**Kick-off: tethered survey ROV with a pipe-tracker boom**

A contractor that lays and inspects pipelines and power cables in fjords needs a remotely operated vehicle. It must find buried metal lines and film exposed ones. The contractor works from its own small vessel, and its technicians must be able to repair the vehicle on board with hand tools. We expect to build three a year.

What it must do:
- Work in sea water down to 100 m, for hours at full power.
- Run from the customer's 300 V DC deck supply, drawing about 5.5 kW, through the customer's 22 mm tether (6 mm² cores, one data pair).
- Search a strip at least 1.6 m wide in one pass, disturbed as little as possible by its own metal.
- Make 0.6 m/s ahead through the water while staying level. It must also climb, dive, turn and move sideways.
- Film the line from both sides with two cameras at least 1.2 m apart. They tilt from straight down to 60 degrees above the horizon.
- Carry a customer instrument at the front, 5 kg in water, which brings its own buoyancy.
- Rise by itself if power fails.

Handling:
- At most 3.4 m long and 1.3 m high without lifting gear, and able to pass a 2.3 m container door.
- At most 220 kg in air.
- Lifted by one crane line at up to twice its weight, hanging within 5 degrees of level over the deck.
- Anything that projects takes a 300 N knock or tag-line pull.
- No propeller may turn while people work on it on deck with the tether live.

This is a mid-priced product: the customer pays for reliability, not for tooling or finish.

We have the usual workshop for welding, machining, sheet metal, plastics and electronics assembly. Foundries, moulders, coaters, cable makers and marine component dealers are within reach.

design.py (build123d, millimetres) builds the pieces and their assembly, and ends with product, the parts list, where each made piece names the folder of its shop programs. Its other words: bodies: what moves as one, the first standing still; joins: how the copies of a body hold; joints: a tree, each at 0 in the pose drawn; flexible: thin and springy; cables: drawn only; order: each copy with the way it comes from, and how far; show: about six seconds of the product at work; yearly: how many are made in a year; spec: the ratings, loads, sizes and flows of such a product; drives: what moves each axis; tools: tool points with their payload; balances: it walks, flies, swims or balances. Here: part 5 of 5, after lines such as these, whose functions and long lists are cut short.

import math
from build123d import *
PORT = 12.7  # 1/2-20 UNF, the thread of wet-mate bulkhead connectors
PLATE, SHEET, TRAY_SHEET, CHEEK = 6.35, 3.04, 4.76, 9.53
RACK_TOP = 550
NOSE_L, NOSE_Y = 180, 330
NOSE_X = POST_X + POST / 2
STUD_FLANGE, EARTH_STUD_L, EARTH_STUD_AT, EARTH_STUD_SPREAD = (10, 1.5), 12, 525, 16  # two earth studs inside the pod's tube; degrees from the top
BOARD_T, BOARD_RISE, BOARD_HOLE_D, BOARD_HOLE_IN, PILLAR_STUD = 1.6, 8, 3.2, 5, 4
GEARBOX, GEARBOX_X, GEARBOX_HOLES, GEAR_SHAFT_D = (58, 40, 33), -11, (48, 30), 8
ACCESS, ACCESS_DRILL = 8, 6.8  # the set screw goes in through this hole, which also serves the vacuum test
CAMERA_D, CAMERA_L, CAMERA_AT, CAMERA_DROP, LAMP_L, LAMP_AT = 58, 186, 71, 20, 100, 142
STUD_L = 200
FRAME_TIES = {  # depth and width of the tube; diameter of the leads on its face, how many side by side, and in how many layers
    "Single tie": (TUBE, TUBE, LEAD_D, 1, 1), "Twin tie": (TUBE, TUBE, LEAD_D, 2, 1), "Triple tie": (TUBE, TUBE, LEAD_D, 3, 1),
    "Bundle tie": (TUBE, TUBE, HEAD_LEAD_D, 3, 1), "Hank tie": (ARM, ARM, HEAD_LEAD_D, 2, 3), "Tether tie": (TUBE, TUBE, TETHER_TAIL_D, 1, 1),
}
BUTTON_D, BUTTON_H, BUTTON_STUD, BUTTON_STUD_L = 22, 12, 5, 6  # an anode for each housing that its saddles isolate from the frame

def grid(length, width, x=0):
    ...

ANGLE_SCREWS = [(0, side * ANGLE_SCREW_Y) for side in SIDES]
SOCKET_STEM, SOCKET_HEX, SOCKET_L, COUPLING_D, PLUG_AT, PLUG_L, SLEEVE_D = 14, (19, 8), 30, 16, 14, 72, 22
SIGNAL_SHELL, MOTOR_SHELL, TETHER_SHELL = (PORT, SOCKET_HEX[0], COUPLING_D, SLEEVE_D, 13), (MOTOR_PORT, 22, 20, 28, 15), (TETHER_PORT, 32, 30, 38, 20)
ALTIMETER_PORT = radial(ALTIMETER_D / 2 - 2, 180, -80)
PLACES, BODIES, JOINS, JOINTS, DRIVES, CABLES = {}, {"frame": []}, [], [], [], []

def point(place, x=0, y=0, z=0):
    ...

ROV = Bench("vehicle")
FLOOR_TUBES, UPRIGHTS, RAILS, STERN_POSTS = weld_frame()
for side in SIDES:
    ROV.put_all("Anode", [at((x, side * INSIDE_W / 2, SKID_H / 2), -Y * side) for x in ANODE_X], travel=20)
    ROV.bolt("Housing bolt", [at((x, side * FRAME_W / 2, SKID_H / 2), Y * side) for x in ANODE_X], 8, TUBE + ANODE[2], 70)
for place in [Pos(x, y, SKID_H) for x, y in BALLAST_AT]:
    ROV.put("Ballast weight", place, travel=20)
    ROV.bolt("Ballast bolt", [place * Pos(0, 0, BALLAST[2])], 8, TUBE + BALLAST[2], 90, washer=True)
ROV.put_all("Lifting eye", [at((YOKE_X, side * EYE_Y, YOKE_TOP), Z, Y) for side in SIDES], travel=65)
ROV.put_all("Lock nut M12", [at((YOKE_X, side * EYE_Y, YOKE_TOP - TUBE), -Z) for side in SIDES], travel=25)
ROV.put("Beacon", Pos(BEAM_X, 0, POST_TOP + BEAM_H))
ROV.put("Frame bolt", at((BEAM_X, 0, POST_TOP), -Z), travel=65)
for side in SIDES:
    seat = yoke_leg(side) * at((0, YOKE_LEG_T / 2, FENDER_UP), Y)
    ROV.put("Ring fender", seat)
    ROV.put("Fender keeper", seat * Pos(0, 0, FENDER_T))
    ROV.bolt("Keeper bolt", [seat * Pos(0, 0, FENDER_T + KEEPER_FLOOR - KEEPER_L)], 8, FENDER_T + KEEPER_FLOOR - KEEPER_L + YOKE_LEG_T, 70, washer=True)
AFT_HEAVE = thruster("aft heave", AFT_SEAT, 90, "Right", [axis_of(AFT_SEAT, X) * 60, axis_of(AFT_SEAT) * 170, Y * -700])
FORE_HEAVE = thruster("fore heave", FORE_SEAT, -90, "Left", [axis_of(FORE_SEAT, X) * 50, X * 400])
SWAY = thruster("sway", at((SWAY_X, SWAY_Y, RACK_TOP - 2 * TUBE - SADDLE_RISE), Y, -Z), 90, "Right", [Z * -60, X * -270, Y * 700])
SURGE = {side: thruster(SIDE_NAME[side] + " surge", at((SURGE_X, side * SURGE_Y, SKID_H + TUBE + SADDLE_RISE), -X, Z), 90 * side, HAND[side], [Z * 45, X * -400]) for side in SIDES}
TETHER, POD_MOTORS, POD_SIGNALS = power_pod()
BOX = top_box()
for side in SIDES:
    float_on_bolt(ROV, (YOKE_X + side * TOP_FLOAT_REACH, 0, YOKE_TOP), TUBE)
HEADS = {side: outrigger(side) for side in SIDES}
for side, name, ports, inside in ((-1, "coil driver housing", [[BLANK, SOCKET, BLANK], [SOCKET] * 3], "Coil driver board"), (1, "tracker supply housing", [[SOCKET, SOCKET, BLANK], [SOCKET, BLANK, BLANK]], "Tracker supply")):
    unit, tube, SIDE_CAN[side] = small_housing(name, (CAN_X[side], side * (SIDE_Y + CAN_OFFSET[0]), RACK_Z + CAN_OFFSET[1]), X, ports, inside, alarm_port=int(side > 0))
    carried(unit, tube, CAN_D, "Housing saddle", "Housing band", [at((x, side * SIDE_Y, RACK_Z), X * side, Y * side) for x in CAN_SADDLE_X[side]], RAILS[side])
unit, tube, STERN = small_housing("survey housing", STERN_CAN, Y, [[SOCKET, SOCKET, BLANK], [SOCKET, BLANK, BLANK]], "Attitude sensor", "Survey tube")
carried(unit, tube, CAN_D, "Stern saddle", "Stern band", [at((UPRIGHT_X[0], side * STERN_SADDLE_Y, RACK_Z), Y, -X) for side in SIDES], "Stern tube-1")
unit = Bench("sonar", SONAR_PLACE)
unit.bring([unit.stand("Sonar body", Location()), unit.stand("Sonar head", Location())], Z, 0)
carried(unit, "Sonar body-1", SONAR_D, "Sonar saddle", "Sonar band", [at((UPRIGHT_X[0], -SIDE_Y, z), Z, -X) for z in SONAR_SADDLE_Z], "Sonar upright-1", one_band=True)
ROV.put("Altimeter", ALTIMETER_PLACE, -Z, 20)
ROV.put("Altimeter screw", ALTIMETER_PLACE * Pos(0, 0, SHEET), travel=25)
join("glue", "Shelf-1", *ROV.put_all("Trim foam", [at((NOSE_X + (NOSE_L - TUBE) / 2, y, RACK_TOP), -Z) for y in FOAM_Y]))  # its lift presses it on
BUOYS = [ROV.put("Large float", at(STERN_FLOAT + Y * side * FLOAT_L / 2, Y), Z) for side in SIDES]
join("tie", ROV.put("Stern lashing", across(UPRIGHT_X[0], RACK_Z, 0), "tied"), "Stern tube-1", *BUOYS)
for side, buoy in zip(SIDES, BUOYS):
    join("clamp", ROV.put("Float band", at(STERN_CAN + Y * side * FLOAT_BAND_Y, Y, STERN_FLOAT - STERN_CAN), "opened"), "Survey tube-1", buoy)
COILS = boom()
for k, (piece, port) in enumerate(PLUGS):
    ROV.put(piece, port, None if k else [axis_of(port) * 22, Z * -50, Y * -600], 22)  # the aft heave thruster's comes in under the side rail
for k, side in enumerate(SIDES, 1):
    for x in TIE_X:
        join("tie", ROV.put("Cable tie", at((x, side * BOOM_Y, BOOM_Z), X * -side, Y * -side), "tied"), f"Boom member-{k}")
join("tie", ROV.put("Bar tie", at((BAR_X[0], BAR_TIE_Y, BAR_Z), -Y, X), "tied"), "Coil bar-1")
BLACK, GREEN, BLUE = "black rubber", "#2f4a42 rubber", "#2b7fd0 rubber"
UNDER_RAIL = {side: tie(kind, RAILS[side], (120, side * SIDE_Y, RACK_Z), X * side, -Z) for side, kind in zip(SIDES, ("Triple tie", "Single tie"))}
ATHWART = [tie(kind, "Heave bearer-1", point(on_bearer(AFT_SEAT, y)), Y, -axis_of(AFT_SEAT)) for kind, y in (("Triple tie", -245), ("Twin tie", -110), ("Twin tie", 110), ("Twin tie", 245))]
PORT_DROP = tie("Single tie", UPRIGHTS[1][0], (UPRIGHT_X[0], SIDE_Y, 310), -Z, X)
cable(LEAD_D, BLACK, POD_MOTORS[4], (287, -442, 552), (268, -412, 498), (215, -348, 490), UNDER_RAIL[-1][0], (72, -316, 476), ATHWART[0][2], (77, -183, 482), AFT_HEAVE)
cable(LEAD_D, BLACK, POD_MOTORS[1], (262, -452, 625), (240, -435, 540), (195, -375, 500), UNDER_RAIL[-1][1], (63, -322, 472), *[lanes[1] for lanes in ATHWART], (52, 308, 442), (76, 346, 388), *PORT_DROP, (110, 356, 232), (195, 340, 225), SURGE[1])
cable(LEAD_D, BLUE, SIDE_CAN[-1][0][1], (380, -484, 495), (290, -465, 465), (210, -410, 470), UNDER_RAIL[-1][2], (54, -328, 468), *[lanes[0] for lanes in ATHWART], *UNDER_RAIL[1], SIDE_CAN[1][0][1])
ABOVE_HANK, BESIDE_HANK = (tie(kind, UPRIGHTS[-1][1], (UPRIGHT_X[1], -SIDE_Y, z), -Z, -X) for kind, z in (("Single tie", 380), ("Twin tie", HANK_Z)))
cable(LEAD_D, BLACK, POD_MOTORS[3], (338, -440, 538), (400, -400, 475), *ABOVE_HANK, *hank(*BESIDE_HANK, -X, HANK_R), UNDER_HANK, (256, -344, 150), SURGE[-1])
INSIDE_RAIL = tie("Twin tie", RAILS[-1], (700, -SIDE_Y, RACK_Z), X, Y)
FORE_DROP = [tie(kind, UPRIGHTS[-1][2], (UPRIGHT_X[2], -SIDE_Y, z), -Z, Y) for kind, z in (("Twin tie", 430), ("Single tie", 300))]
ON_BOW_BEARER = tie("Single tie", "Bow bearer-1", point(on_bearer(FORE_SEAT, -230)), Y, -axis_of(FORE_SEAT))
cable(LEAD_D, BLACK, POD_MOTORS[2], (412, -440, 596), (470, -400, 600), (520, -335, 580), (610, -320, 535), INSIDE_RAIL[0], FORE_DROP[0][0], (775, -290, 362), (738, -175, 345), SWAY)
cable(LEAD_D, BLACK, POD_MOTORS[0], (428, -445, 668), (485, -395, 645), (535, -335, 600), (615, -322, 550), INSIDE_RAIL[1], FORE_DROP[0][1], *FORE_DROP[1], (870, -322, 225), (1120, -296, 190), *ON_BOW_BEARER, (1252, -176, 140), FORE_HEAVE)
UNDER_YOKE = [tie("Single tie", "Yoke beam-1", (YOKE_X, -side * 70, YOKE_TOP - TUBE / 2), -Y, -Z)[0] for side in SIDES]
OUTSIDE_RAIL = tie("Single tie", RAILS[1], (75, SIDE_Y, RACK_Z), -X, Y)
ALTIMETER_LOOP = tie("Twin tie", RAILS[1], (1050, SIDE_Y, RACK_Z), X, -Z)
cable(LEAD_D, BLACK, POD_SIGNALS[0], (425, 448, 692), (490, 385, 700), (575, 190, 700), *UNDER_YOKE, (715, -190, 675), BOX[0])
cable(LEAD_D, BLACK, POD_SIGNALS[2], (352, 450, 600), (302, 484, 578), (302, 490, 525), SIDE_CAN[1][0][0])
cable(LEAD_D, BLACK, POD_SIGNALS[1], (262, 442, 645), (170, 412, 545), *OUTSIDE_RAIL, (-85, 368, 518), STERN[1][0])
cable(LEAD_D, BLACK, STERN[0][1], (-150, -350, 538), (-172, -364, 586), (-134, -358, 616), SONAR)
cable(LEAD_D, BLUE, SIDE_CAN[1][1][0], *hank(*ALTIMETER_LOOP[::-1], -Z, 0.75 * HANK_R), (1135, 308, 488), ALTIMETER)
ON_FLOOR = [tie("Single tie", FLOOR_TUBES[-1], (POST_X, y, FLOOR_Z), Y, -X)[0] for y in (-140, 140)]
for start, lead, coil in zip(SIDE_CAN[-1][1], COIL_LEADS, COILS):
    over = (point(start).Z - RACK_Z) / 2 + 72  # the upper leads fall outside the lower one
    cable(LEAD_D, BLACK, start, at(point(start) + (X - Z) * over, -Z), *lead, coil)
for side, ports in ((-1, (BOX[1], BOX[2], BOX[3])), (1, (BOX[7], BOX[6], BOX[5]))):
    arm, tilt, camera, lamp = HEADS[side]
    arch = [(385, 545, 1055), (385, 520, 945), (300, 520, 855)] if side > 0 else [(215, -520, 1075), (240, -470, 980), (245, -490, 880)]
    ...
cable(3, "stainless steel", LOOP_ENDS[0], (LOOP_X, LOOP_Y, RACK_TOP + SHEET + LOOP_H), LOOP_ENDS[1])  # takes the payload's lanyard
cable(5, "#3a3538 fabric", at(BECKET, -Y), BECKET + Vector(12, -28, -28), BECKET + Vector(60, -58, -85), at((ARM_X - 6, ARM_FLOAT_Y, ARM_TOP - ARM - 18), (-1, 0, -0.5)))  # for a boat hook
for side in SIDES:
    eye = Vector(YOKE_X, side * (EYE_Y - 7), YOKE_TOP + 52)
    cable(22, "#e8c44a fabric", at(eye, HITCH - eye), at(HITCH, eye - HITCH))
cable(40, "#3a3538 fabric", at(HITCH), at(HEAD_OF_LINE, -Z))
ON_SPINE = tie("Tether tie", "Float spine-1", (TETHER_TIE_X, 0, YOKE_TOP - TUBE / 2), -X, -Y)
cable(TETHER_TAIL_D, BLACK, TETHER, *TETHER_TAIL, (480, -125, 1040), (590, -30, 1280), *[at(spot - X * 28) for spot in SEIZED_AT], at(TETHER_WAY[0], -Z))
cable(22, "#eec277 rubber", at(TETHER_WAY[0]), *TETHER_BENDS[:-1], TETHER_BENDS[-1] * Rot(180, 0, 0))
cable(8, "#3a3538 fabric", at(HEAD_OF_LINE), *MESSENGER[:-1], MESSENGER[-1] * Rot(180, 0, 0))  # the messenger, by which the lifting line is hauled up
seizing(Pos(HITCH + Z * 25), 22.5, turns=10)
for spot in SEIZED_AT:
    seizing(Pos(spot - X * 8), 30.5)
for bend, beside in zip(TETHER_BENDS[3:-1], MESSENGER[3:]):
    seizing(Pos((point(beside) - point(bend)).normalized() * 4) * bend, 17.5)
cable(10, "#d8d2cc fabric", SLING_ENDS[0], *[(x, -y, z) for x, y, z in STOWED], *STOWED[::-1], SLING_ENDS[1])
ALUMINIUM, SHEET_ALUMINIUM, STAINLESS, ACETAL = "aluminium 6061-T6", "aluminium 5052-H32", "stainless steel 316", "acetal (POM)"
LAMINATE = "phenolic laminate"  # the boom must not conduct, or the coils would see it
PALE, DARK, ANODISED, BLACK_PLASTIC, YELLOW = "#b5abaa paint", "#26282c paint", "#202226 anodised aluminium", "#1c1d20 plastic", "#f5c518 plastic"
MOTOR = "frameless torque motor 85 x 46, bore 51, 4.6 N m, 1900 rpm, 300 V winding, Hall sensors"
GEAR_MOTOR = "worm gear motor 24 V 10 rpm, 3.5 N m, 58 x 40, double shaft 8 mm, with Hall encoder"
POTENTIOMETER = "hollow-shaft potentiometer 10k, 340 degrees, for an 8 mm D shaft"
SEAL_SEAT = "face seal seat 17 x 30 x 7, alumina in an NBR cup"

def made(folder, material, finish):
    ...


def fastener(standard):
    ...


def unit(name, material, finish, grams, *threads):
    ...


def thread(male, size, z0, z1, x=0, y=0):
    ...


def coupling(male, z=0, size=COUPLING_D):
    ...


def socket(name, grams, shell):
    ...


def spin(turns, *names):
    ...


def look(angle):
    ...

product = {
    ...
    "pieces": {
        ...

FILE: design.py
        "Compensator piston": made("compensator_piston", ACETAL, BLACK_PLASTIC),
        "Nozzle": made("nozzle", ACETAL, BLACK_PLASTIC),
        "Compensator spring": made("compensator_spring", "stainless steel 304", "stainless steel"),
        "Thruster saddle": made("thruster_saddle", ACETAL, BLACK_PLASTIC),
        "Saddle cap": made("saddle_cap", ACETAL, BLACK_PLASTIC),
        "Housing saddle": made("housing_saddle", "HDPE", BLACK_PLASTIC),
        "Stern saddle": made("stern_saddle", "HDPE", BLACK_PLASTIC),
        "Sonar saddle": made("sonar_saddle", "HDPE", BLACK_PLASTIC),
        "Housing tube": made("housing_tube", ALUMINIUM, "#343842 anodised aluminium"),
        "Survey tube": made("housing_tube", ALUMINIUM, "#e4e0dc anodised aluminium"),
        "Housing cap": made("housing_cap", ALUMINIUM, ANODISED),
        "Pod tube": made("pod_tube", ALUMINIUM, "#2a2f3c anodised aluminium"),
        "Pod cap": made("pod_cap", ALUMINIUM, ANODISED),
        "Pod signal cap": made("pod_signal_cap", ALUMINIUM, ANODISED),
        "Housing tray": made("housing_tray", SHEET_ALUMINIUM, "aluminium"),
        "Pod tray": made("pod_tray", SHEET_ALUMINIUM, ANODISED),
        "Tray steady": made("tray_steady", ACETAL, BLACK_PLASTIC),
        "Heat wedge": made("heat_wedge", ALUMINIUM, "aluminium"),
        "Wedge spring": made("wedge_spring", "stainless steel 304", "stainless steel"),
        "Fuse board": made("fuse_board", "FR4", "green"),
        "Branch board": made("branch_board", "FR4", "green"),
        "Coil driver board": made("coil_driver_board", "FR4", "green"),
        "Control board": made("control_board", "FR4", "green"),
        "Top box": made("top_box", "aluminium A356", "#232833 paint"),
        "Box lid": made("box_lid", ALUMINIUM, "#9a9ba6 anodised aluminium"),
        "Box tray": made("box_tray", SHEET_ALUMINIUM, "aluminium"),
        "Tilt body": made("tilt_body", ALUMINIUM, ANODISED),
        "Tilt cover": made("tilt_cover", ALUMINIUM, ANODISED),
        "Motor plate": made("motor_plate", ALUMINIUM, "aluminium"),
        "Tilt shaft": made("tilt_shaft", STAINLESS, "stainless steel"),
        "Camera cradle": made("camera_cradle", ACETAL, BLACK_PLASTIC),
        "Cradle cap": made("cradle_cap", ACETAL, BLACK_PLASTIC),
        "Tilt bracket": made("tilt_bracket", ACETAL, BLACK_PLASTIC),
        "Strut bush": made("strut_bush", ACETAL, BLACK_PLASTIC),
        "Strut trunnion": made("strut_trunnion", STAINLESS, "stainless steel"),
        "Member sleeve": made("member_sleeve", ACETAL, BLACK_PLASTIC),
        "Fender keeper": made("fender_keeper", ACETAL, BLACK_PLASTIC),
        "Boom member": made("boom_member", LAMINATE, "#232326 plastic"),
        "Boom strut": made("boom_strut", LAMINATE, "#232326 plastic"),
        "Coil bar": made("coil_bar", LAMINATE, "#232326 plastic"),
        "Coil panel": made("coil_panel", "PVC", "#1f6fd6 plastic"),
        "Coil boss": made("coil_boss", "PVC", "#1f6fd6 plastic"),
        "Board screw": fastener("ISO4762 M3x6"),
        "Earth screw": fastener("ISO4762 M4x6"),
        "Motor screw": fastener("ISO4762 M4x8"),
        "Short screw": fastener("ISO4762 M4x8"),
        "Tray screw": fastener("ISO4762 M4x10"),
        "Cap screw": fastener("ISO4762 M4x12"),
        "Spider screw": fastener("ISO4762 M4x16"),
        "Steady screw": fastener("ISO4762 M4x16"),
        "Nozzle screw": fastener("ISO4762 M4x25"),
        "Tail screw, thread lock": fastener("ISO4762 M4x50"),
        "Cover screw": fastener("ISO4762 M4x50"),
        "Pod earth screw": fastener("ISO4762 M5x8"),
        "Lid screw": fastener("ISO4017 M5x20"),
        "Cradle screw": fastener("ISO4762 M5x55"),
        "Pod screw": fastener("ISO4762 M6x16"),
        "Propeller screw, thread lock": fastener("ISO4762 M6x35"),
        "Foot screw": fastener("ISO4762 M6x65"),
        "Altimeter screw": fastener("ISO4762 M8x20"),
        "Saddle screw": fastener("ISO4762 M8x40"),
        "Box screw": fastener("ISO4762 M8x55"),
        "Frame bolt": fastener("ISO4762 M8x60"),
        "Standoff bolt": fastener("ISO4762 M8x65"),
        "Housing bolt": fastener("ISO4762 M8x70"),
        "Keeper bolt": fastener("ISO4762 M8x70"),
        "Ballast bolt": fastener("ISO4762 M8x90"),
        "Arm bolt": fastener("ISO4762 M8x110"),
        "Boom bolt": fastener("ISO4017 M12x80"),
        "Strut bolt": fastener("ISO4017 M12x80"),
        "Tip bolt": unit("hexagon bolt with plain shank ISO 4014 M12 x 130, stainless A4-70", STAINLESS, "stainless steel", 130, thread(True, 12, -130, -94)),
        "Float bolt": fastener("ISO4017 M12x300"),
        "Lock nut M5": fastener("ISO7040 M5"),
        "Lock nut M8": fastener("ISO7040 M8"),
        "Lock nut M12": fastener("ISO7040 M12"),
        "Washer M8": fastener("ISO7089 M8"),
        "Washer M12": unit("large washer ISO7093 M12, 37 x 3, stainless A4", STAINLESS, "stainless steel", 22),
        "Set screw": fastener("ISO4026 M6x6"),
        "Access screw": unit("sealing cap screw M8 x 8 with an O-ring under its head, stainless A4", STAINLESS, "stainless steel", 10, thread(True, ACCESS, -8, 0)),
        "Drive pin": fastener("ISO2338 4x24"),
        "Pivot pin": unit("grooved pin ISO 8745 10 x 36, grooved for half its length, stainless A4", STAINLESS, "stainless steel", 22),
        "Stop pin": unit("grooved pin ISO 8745 6 x 24, grooved for half its length, stainless A4", STAINLESS, "stainless steel", 5.3),
        "Wave washer": unit("wave spring washer for bearing 6001, 27.6 x 23 x 0.3, 40 N", "spring steel", "bright steel", 0.43) | {"flexible": True},
        "Earth terminal": unit("bare ring terminal 2.5 mm2, M4", "copper, tinned", "tin", 1.2),
        "Pod earth terminal": unit("bare ring terminal 6 mm2, M5", "copper, tinned", "tin", 2.2),
        "Earth stud": unit("capacitor-discharge earth stud M5 x 12 with a wide flange, AlMg3", SHEET_ALUMINIUM, "aluminium", 0.8, thread(True, 5, STUD_FLANGE[1], STUD_FLANGE[1] + EARTH_STUD_L)),
        "Cradle pin": unit("slotted spring pin ISO 8752 4 x 30, stainless", STAINLESS, "stainless steel", 2.2),
        "Board pillar": unit("brass board pillar M3, 8 high, with a 4 mm stud", "brass", "brass", 1.7, thread(True, 3, -PILLAR_STUD, 0), thread(False, 3, 2, 8)),
        "Coil stud": unit("nylon hexagon bolt M12 x 200", "PA6", "white plastic", 28, thread(True, 12, -STUD_L, 0)),
        "Nylon nut": unit("self-locking nylon hexagon nut M12", "PA6", "white plastic", 2.6, thread(False, 12, 0, 10.8)),
        "Lifting eye": unit("long-shank swivel eye bolt M12 x 58, 500 kg in any direction, stainless A4", STAINLESS, "stainless steel", 195, thread(True, 12, -58, -20)),
        "Rotor key": unit("parallel key DIN6885 A 5 x 5 x 25, stainless A4", STAINLESS, "stainless steel", 4.7),
        "Shaft circlip": unit("shaft circlip DIN 471 15 x 1, groove 14.3 x 1.1, stainless", "stainless spring steel 301", "stainless steel", 0.7) | {"flexible": True},
        "Bore circlip": unit("bore circlip DIN 472 35 x 1.5, groove 37 x 1.6, stainless", "stainless spring steel 301", "stainless steel", 3.3) | {"flexible": True},
        "Thrust bearing inner ring": {"bought": "BEARING 6202"},
        "Thrust bearing outer ring": {"bought": "BEARING 6202"},
        "Tail bearing inner ring": {"bought": "BEARING 6001"},
        "Tail bearing outer ring": {"bought": "BEARING 6001"},
        "Tilt bearing inner ring": {"bought": "BEARING 6002"},
        "Tilt bearing outer ring": {"bought": "BEARING 6002"},
        "Thrust washer": unit("PTFE washer 15.3 x 26 x 2", "PTFE", "white plastic", 1.5),
        "Tail O-ring": {"bought": "ORING 80x2.5", "material": "rubber NBR"},  # this ring and the next are drawn as stretched in their grooves
        "Tilt shaft O-ring": {"bought": "ORING 10.5x2.5", "material": "rubber NBR"},
        "Housing O-ring": {"bought": "ORING 122.5x3.5", "material": "rubber NBR"},
        "Pod O-ring": {"bought": "ORING 206.5x3.5", "material": "rubber NBR"},
        "Lid O-ring": unit("O-ring 513 x 3.5, NBR 70", "rubber NBR", BLACK, 19),
        "Cover O-ring": unit("O-ring 123 x 2, NBR 70", "rubber NBR", BLACK, 1.5),
        "Shaft seal": unit("bellows face seal for a 15 shaft, 28 x 17 fitted, 22 free, carbon face, stainless spring, nbr", "rubber NBR", BLACK, 16),
        "Seal seat": unit(SEAL_SEAT, "alumina ceramic", "white ceramic", 6.5),
        "Seat cup": unit(SEAL_SEAT, "rubber NBR", BLACK, 1.8),
        "Diaphragm": unit("rolling diaphragm, bore 66, piston 52, stroke 24, NBR", "rubber NBR", BLACK, 12),
        "Motor stator": unit(MOTOR, "laminated silicon steel", "steel", 740),
        "Motor windings": unit(MOTOR, "copper, potted", "copper", 130),
        "Motor rotor": unit(MOTOR, "steel ring with neodymium magnets", "nickel", 355),
        "Tilt gear motor": unit(GEAR_MOTOR, "zinc alloy", "zinc alloy", 400, *[thread(False, 4, -6, 0, x, y) for x, y in grid(*GEARBOX_HOLES, GEARBOX_X)], *[thread(False, 3, -GEARBOX[2], 6 - GEARBOX[2], x, y) for x, y in ANGLE_SCREWS]),
        "Tilt motor shaft": unit(GEAR_MOTOR, "steel", "steel", 19),
        "Tilt potentiometer": unit(POTENTIOMETER, "PBT-GF30", BLACK_PLASTIC, 4),
        "Tilt potentiometer rotor": unit(POTENTIOMETER, "PBT-GF30", "white plastic", 0.5),
        "Bulkhead socket": socket("wet-mate bulkhead connector, 1/2-20, keyed, 12 pins, 300 V 5 A, with face O-ring", 48, SIGNAL_SHELL),
        "Cable plug": unit("wet-mate cable plug with locking sleeve, keyed, 12 pins, 300 V 5 A", "acetal (POM)", BLACK, 22, coupling(False)),
        "Thruster socket": socket("wet-mate bulkhead connector, M16 x 1.5, keyed, 10 pins, 600 V 10 A, with face O-ring", 72, MOTOR_SHELL),
        "Thruster plug": unit("wet-mate cable plug with locking sleeve, keyed, 10 pins, 600 V 10 A", "acetal (POM)", BLACK, 34, coupling(False, size=MOTOR_SHELL[2])),
        "Tether socket": socket("wet-mate bulkhead connector, M24 x 1.5, keyed, 3 pins 600 V 50 A and 2 data pins, with face O-ring", 165, TETHER_SHELL),
        "Tether plug": unit("wet-mate cable plug with locking sleeve, keyed, 3 pins 600 V 50 A and 2 data pins", "acetal (POM)", BLACK, 65, coupling(False, size=TETHER_SHELL[2])),
        "Harness socket": unit("wire-to-wire connector socket with mounting ears, keyed, 20 poles, 8 A", "PA6", "white plastic", 14),
        "Harness plug": unit("wire-to-wire connector plug with latch, keyed, 20 poles, 8 A", "PA6", "white plastic", 10),
        "Tilt socket": unit("wire-to-wire connector socket with mounting ears, keyed, 8 poles, 3 A", "PA6", "white plastic", 3),
        "Tilt plug": unit("wire-to-wire connector plug with latch, keyed, 8 poles, 3 A", "PA6", "white plastic", 3),
        "Leak probe": unit("leak probe 5 V, two electrodes, self-adhesive, with lead and plug", "FR4", "green", 1),
        "Elbow plug": unit("wet-mate right-angle cable plug with locking sleeve, keyed, 12 pins", "acetal (POM)", BLACK, 42, coupling(False)),
        "Port plug": unit("vacuum test and bleed plug 1/2-20, with face O-ring", STAINLESS, "stainless steel", 30, thread(True, PORT, 2 - SOCKET_STEM, 0)),
        "Fill valve": unit("self-sealing quick coupling nipple 1/2-20, with check valve and face O-ring", STAINLESS, "stainless steel", 36, thread(True, PORT, 2 - SOCKET_STEM, 0)),
        "Depth sensor": unit("pressure sensor 20 bar, 0.1%, 1/2-20, 4-20 mA", STAINLESS, "stainless steel", 70, thread(True, PORT, -SOCKET_STEM, 0)),
        "Service switch": unit("subsea service switch 24 V 5 A with guard, 1/2-20", "acetal (POM)", "#c4303a plastic", 170, thread(True, PORT, -SOCKET_STEM, 0)),
        "Float switch": unit("float switch 24 V 0.5 A, closed with the ball up, ball 52 mm and 45 g, 20 bar, on an adjustable 1/2-20 elbow with lock nut and face O-ring", STAINLESS, "stainless steel", 120, thread(True, PORT, -SOCKET_STEM, 0)),
        "Motor drive": unit("brushless motor drive 300 V 8 A, Hall input, RS-485, 0.5 s watchdog, 24 V safe-torque-off input", "aluminium", "grey anodised aluminium", 380),
        "Converter": unit("isolated DC-DC converter 300 V to 24 V, 400 W", "aluminium", "grey anodised aluminium", 750),
        "Tether modem": unit("two-wire tether modem 24 V, Ethernet and RS-485", "aluminium", "grey anodised aluminium", 200),
        "Bus hub": unit("RS-485 hub 24 V, four isolated ports with bias and short-circuit protection", "aluminium", "grey anodised aluminium", 100),
        "Video encoder": unit("two-channel H.264 video encoder 24 V, twisted-pair video in, Ethernet out", "aluminium", "grey anodised aluminium", 200),
        "Tracker supply": unit("isolated DC-DC converter 24 V to 24 V, 75 W", "aluminium", "grey anodised aluminium", 260),
        "Attitude sensor": unit("attitude and heading sensor 24 V with sonar interface, RS-485", "aluminium", "grey anodised aluminium", 230),
        "Camera": unit("underwater colour camera 24 V 4 W, 300 m", "aluminium", ANODISED, 620, coupling(True, CAMERA_L)),
        "Camera window": unit("underwater colour camera 24 V 4 W, 300 m", "glass", "clear", 21),
        "Lamp": unit("underwater LED lamp 24 V 20 W, 1080 lumen, 300 m", "aluminium", ANODISED, 380, coupling(True, LAMP_L)),
        "Lamp window": unit("underwater LED lamp 24 V 20 W, 1080 lumen, 300 m", "glass", "clear", 21),
        "Sonar body": unit("scanning sonar 675 kHz, 24 V 5 W, 300 m", "aluminium", ANODISED, 560, coupling(True)),
        "Sonar head": unit("scanning sonar 675 kHz, 24 V 5 W, 300 m", "polyurethane", "#c8303c plastic", 360),
        "Beacon": unit("acoustic positioning beacon with strobe and its own battery", STAINLESS, "stainless steel", 330, thread(False, 8, 0, 14)),
        "Altimeter": unit("altimeter 500 kHz, 24 V 2 W, 300 m", "acetal (POM)", BLACK_PLASTIC, 480, thread(False, 8, -20, 0), coupling(True) | {"from": list(point(ALTIMETER_PORT, z=PLUG_AT)), "to": list(point(ALTIMETER_PORT, z=SOCKET_L))}),
        "Anode": unit("zinc anode 120 x 40 x 19", "zinc", "zinc", 610),
        "Button anode": unit("hexagon zinc anode 22 x 12 on an M5 stud", "zinc", "zinc", 37, thread(True, BUTTON_STUD, -BUTTON_STUD_L, 0)),
        "Ballast weight": unit("lead trim weight 120 x 40 x 30", "lead", "#4b4d52 paint", 1570),
        "Large float": unit("oval net float 200 x 245, through hole 14, 300 m", "ASA", YELLOW, 1500),
        "Small float": unit("foam net float 130 x 104, through hole 14", "PVC foam", "#ecd62a plastic", 260),
        "Ring fender": unit("ring float 160 x 62 x 50", "PVC foam", "#eadfca plastic", 170),
        "Trim foam": unit("buoyancy block 130 x 260 x 75, closed-cell PVC 130 kg/m3, coated, 150 m", "PVC foam", BLACK_PLASTIC, 355),
        "Housing band": unit("worm-drive band clamp 14 x 0.8, stainless A4, cut to length", STAINLESS, "stainless steel", 65) | {"flexible": True},
        "Stern band": unit("worm-drive band clamp 14 x 0.8, stainless A4, cut to length", STAINLESS, "stainless steel", 75) | {"flexible": True},
        "Sonar band": unit("worm-drive band clamp 14 x 0.8, stainless A4, cut to length", STAINLESS, "stainless steel", 58) | {"flexible": True},
        "Float band": unit("worm-drive band clamp 14 x 0.8, stainless A4, cut to length", STAINLESS, "stainless steel", 95) | {"flexible": True},
        "Cable tie": unit("nylon cable tie 7.6 x 300", "PA6", "white plastic", 3.5) | {"flexible": True},
        "Bar tie": unit("nylon cable tie 7.6 x 300", "PA6", "white plastic", 3.5) | {"flexible": True},
        **{kind: unit("nylon cable tie 7.6 x 300", "PA6", "white plastic" if kind == "Hank tie" else BLACK_PLASTIC, 3) | {"flexible": True} for kind in FRAME_TIES},
        "Strut lashing": unit("polyester rope 8 mm, 2 m", "polyester rope", "#27507e fabric", 90),
        "Stern lashing": unit("polyester rope 8 mm, 2.5 m", "polyester rope", "#3f6f66 fabric", 110),
        "Coil winding": unit("enamelled copper wire 1 mm, 30 turns, potted in polyurethane", "copper, potted", "#16335f plastic", 800),
    },

    "bodies": BODIES,
    # Every screw in a tapped hole is set with thread lock, of a kind that suits plastics where it is in one; every nut locks itself.
    "joins": JOINS,
    # A tilt's worm holds it without power, and its stop pin ends the travel at -8 and 188 degrees, 8 before the lamp would meet the arm.
    "joints": JOINTS,
    "drives": DRIVES,
    # The payload is an instrument on the nose shelf, which brings floats of its own.
    "tools": [{"on": "Shelf-1", "at": [NOSE_X + NOSE_L / 2, 0, RACK_TOP + SHEET], "payload_kg": 5}],
    # 300 V, 18.4 A, as each motor drive is set to take no more than 3.4 A: surface supply with a 40 A breaker -> tether (6 mm2, 50 A plug) -> pod -> fuse board.
    #   The stop button and the insulation monitor open the main contactor on deck, which cuts every drive; each drive also stops 0.5 s
    #   after it loses the link, and gives no torque unless service switch and float switch, in series, feed its enable input.
    #   F1 to F5 (10 A) -> five motor drives -> one lead each (10 A plugs) with three phases, the Hall sensors and earth -> thruster, 3.4 A; without the limit 7.4 A at peak.
    #   F6 (2 A) -> converter. Drives and converter lose about 150 W at full thrust. They lie on thermal paste, and tray, wedges and wall pass it to the sea.
    #   Earth, 6 mm2 like the tether: tether -> pod cap -> a stud in the tube; a second stud -> far cap. Cap -> tray and drives, over faces that are
    #   left bare; -> tail, stator and housing of each thruster.
    # 24 V, 16 A, isolated: converter -> branch board, with a quick fuse for each wet lead: top box 5 A, tracker supply 4 A, survey housing 2 A,
    #   each through the harness plug. Its capacitors melt a shorted branch's fuse; modem and bus hub (2 A) ride the dip out behind a diode.
    #   Top box lead, 12 cores: 24 V and 0 V on two each, RS-485, four of Ethernet, the drives' enable line, the leak probes of pod and survey housing.
    #   Control board: a bridge for each tilt motor (0.6 A, limited to 1.2 A) and inputs for its encoder and potentiometer, all in the tilt lead;
    #   a switch and a 2 A fuse for each lamp (0.9 A); a fused supply for each camera; a 16-bit converter for depth and leaks.
    #   Video: each camera's pair -> control board -> video encoder -> Ethernet in the top box lead -> tether modem -> the tether's data pair.
    #   Tracker supply (3 A, isolated) -> altimeter; -> coil driver board -> three coil leads, pulsed in turn. That board reads the leak probes of both side housings.
    #   Survey housing: attitude sensor and sonar lead.
    #   RS-485 is a star: modem -> bus hub -> one isolated port each for the drives, the top box, the survey housing and the tracker. The tracker's pair
    #   and its common pass through its supply housing, so nothing joins the tracker's 0 V to the vehicle's.
    #   The beacon runs on its own battery, and has no lead.
    # Each lead is drawn as one cable for all its cores; slings and lifting line are drawn as cables too, without their shackles
    "cables": CABLES,
    "order": ROV.steps,
    "show": [
        {"light": True, "seconds": 0.5},
        {"move": spin(4, "aft heave", "fore heave") | look(90), "seconds": 1.5},
        {"move": spin(5, "starboard surge", "port surge") | look(130), "seconds": 1.5},
        {"move": spin(4, "sway") | look(30), "seconds": 1.5},
        {"move": spin(10, "starboard surge", "port surge") | spin(6, "aft heave", "fore heave") | look(0), "seconds": 1.5},
    ],
    "spec": {"grams": 185000, "depth_m": 100, "volts": 300, "watts": 5500, "ip": 68, "use": "outdoor, wet, sea water"},
}
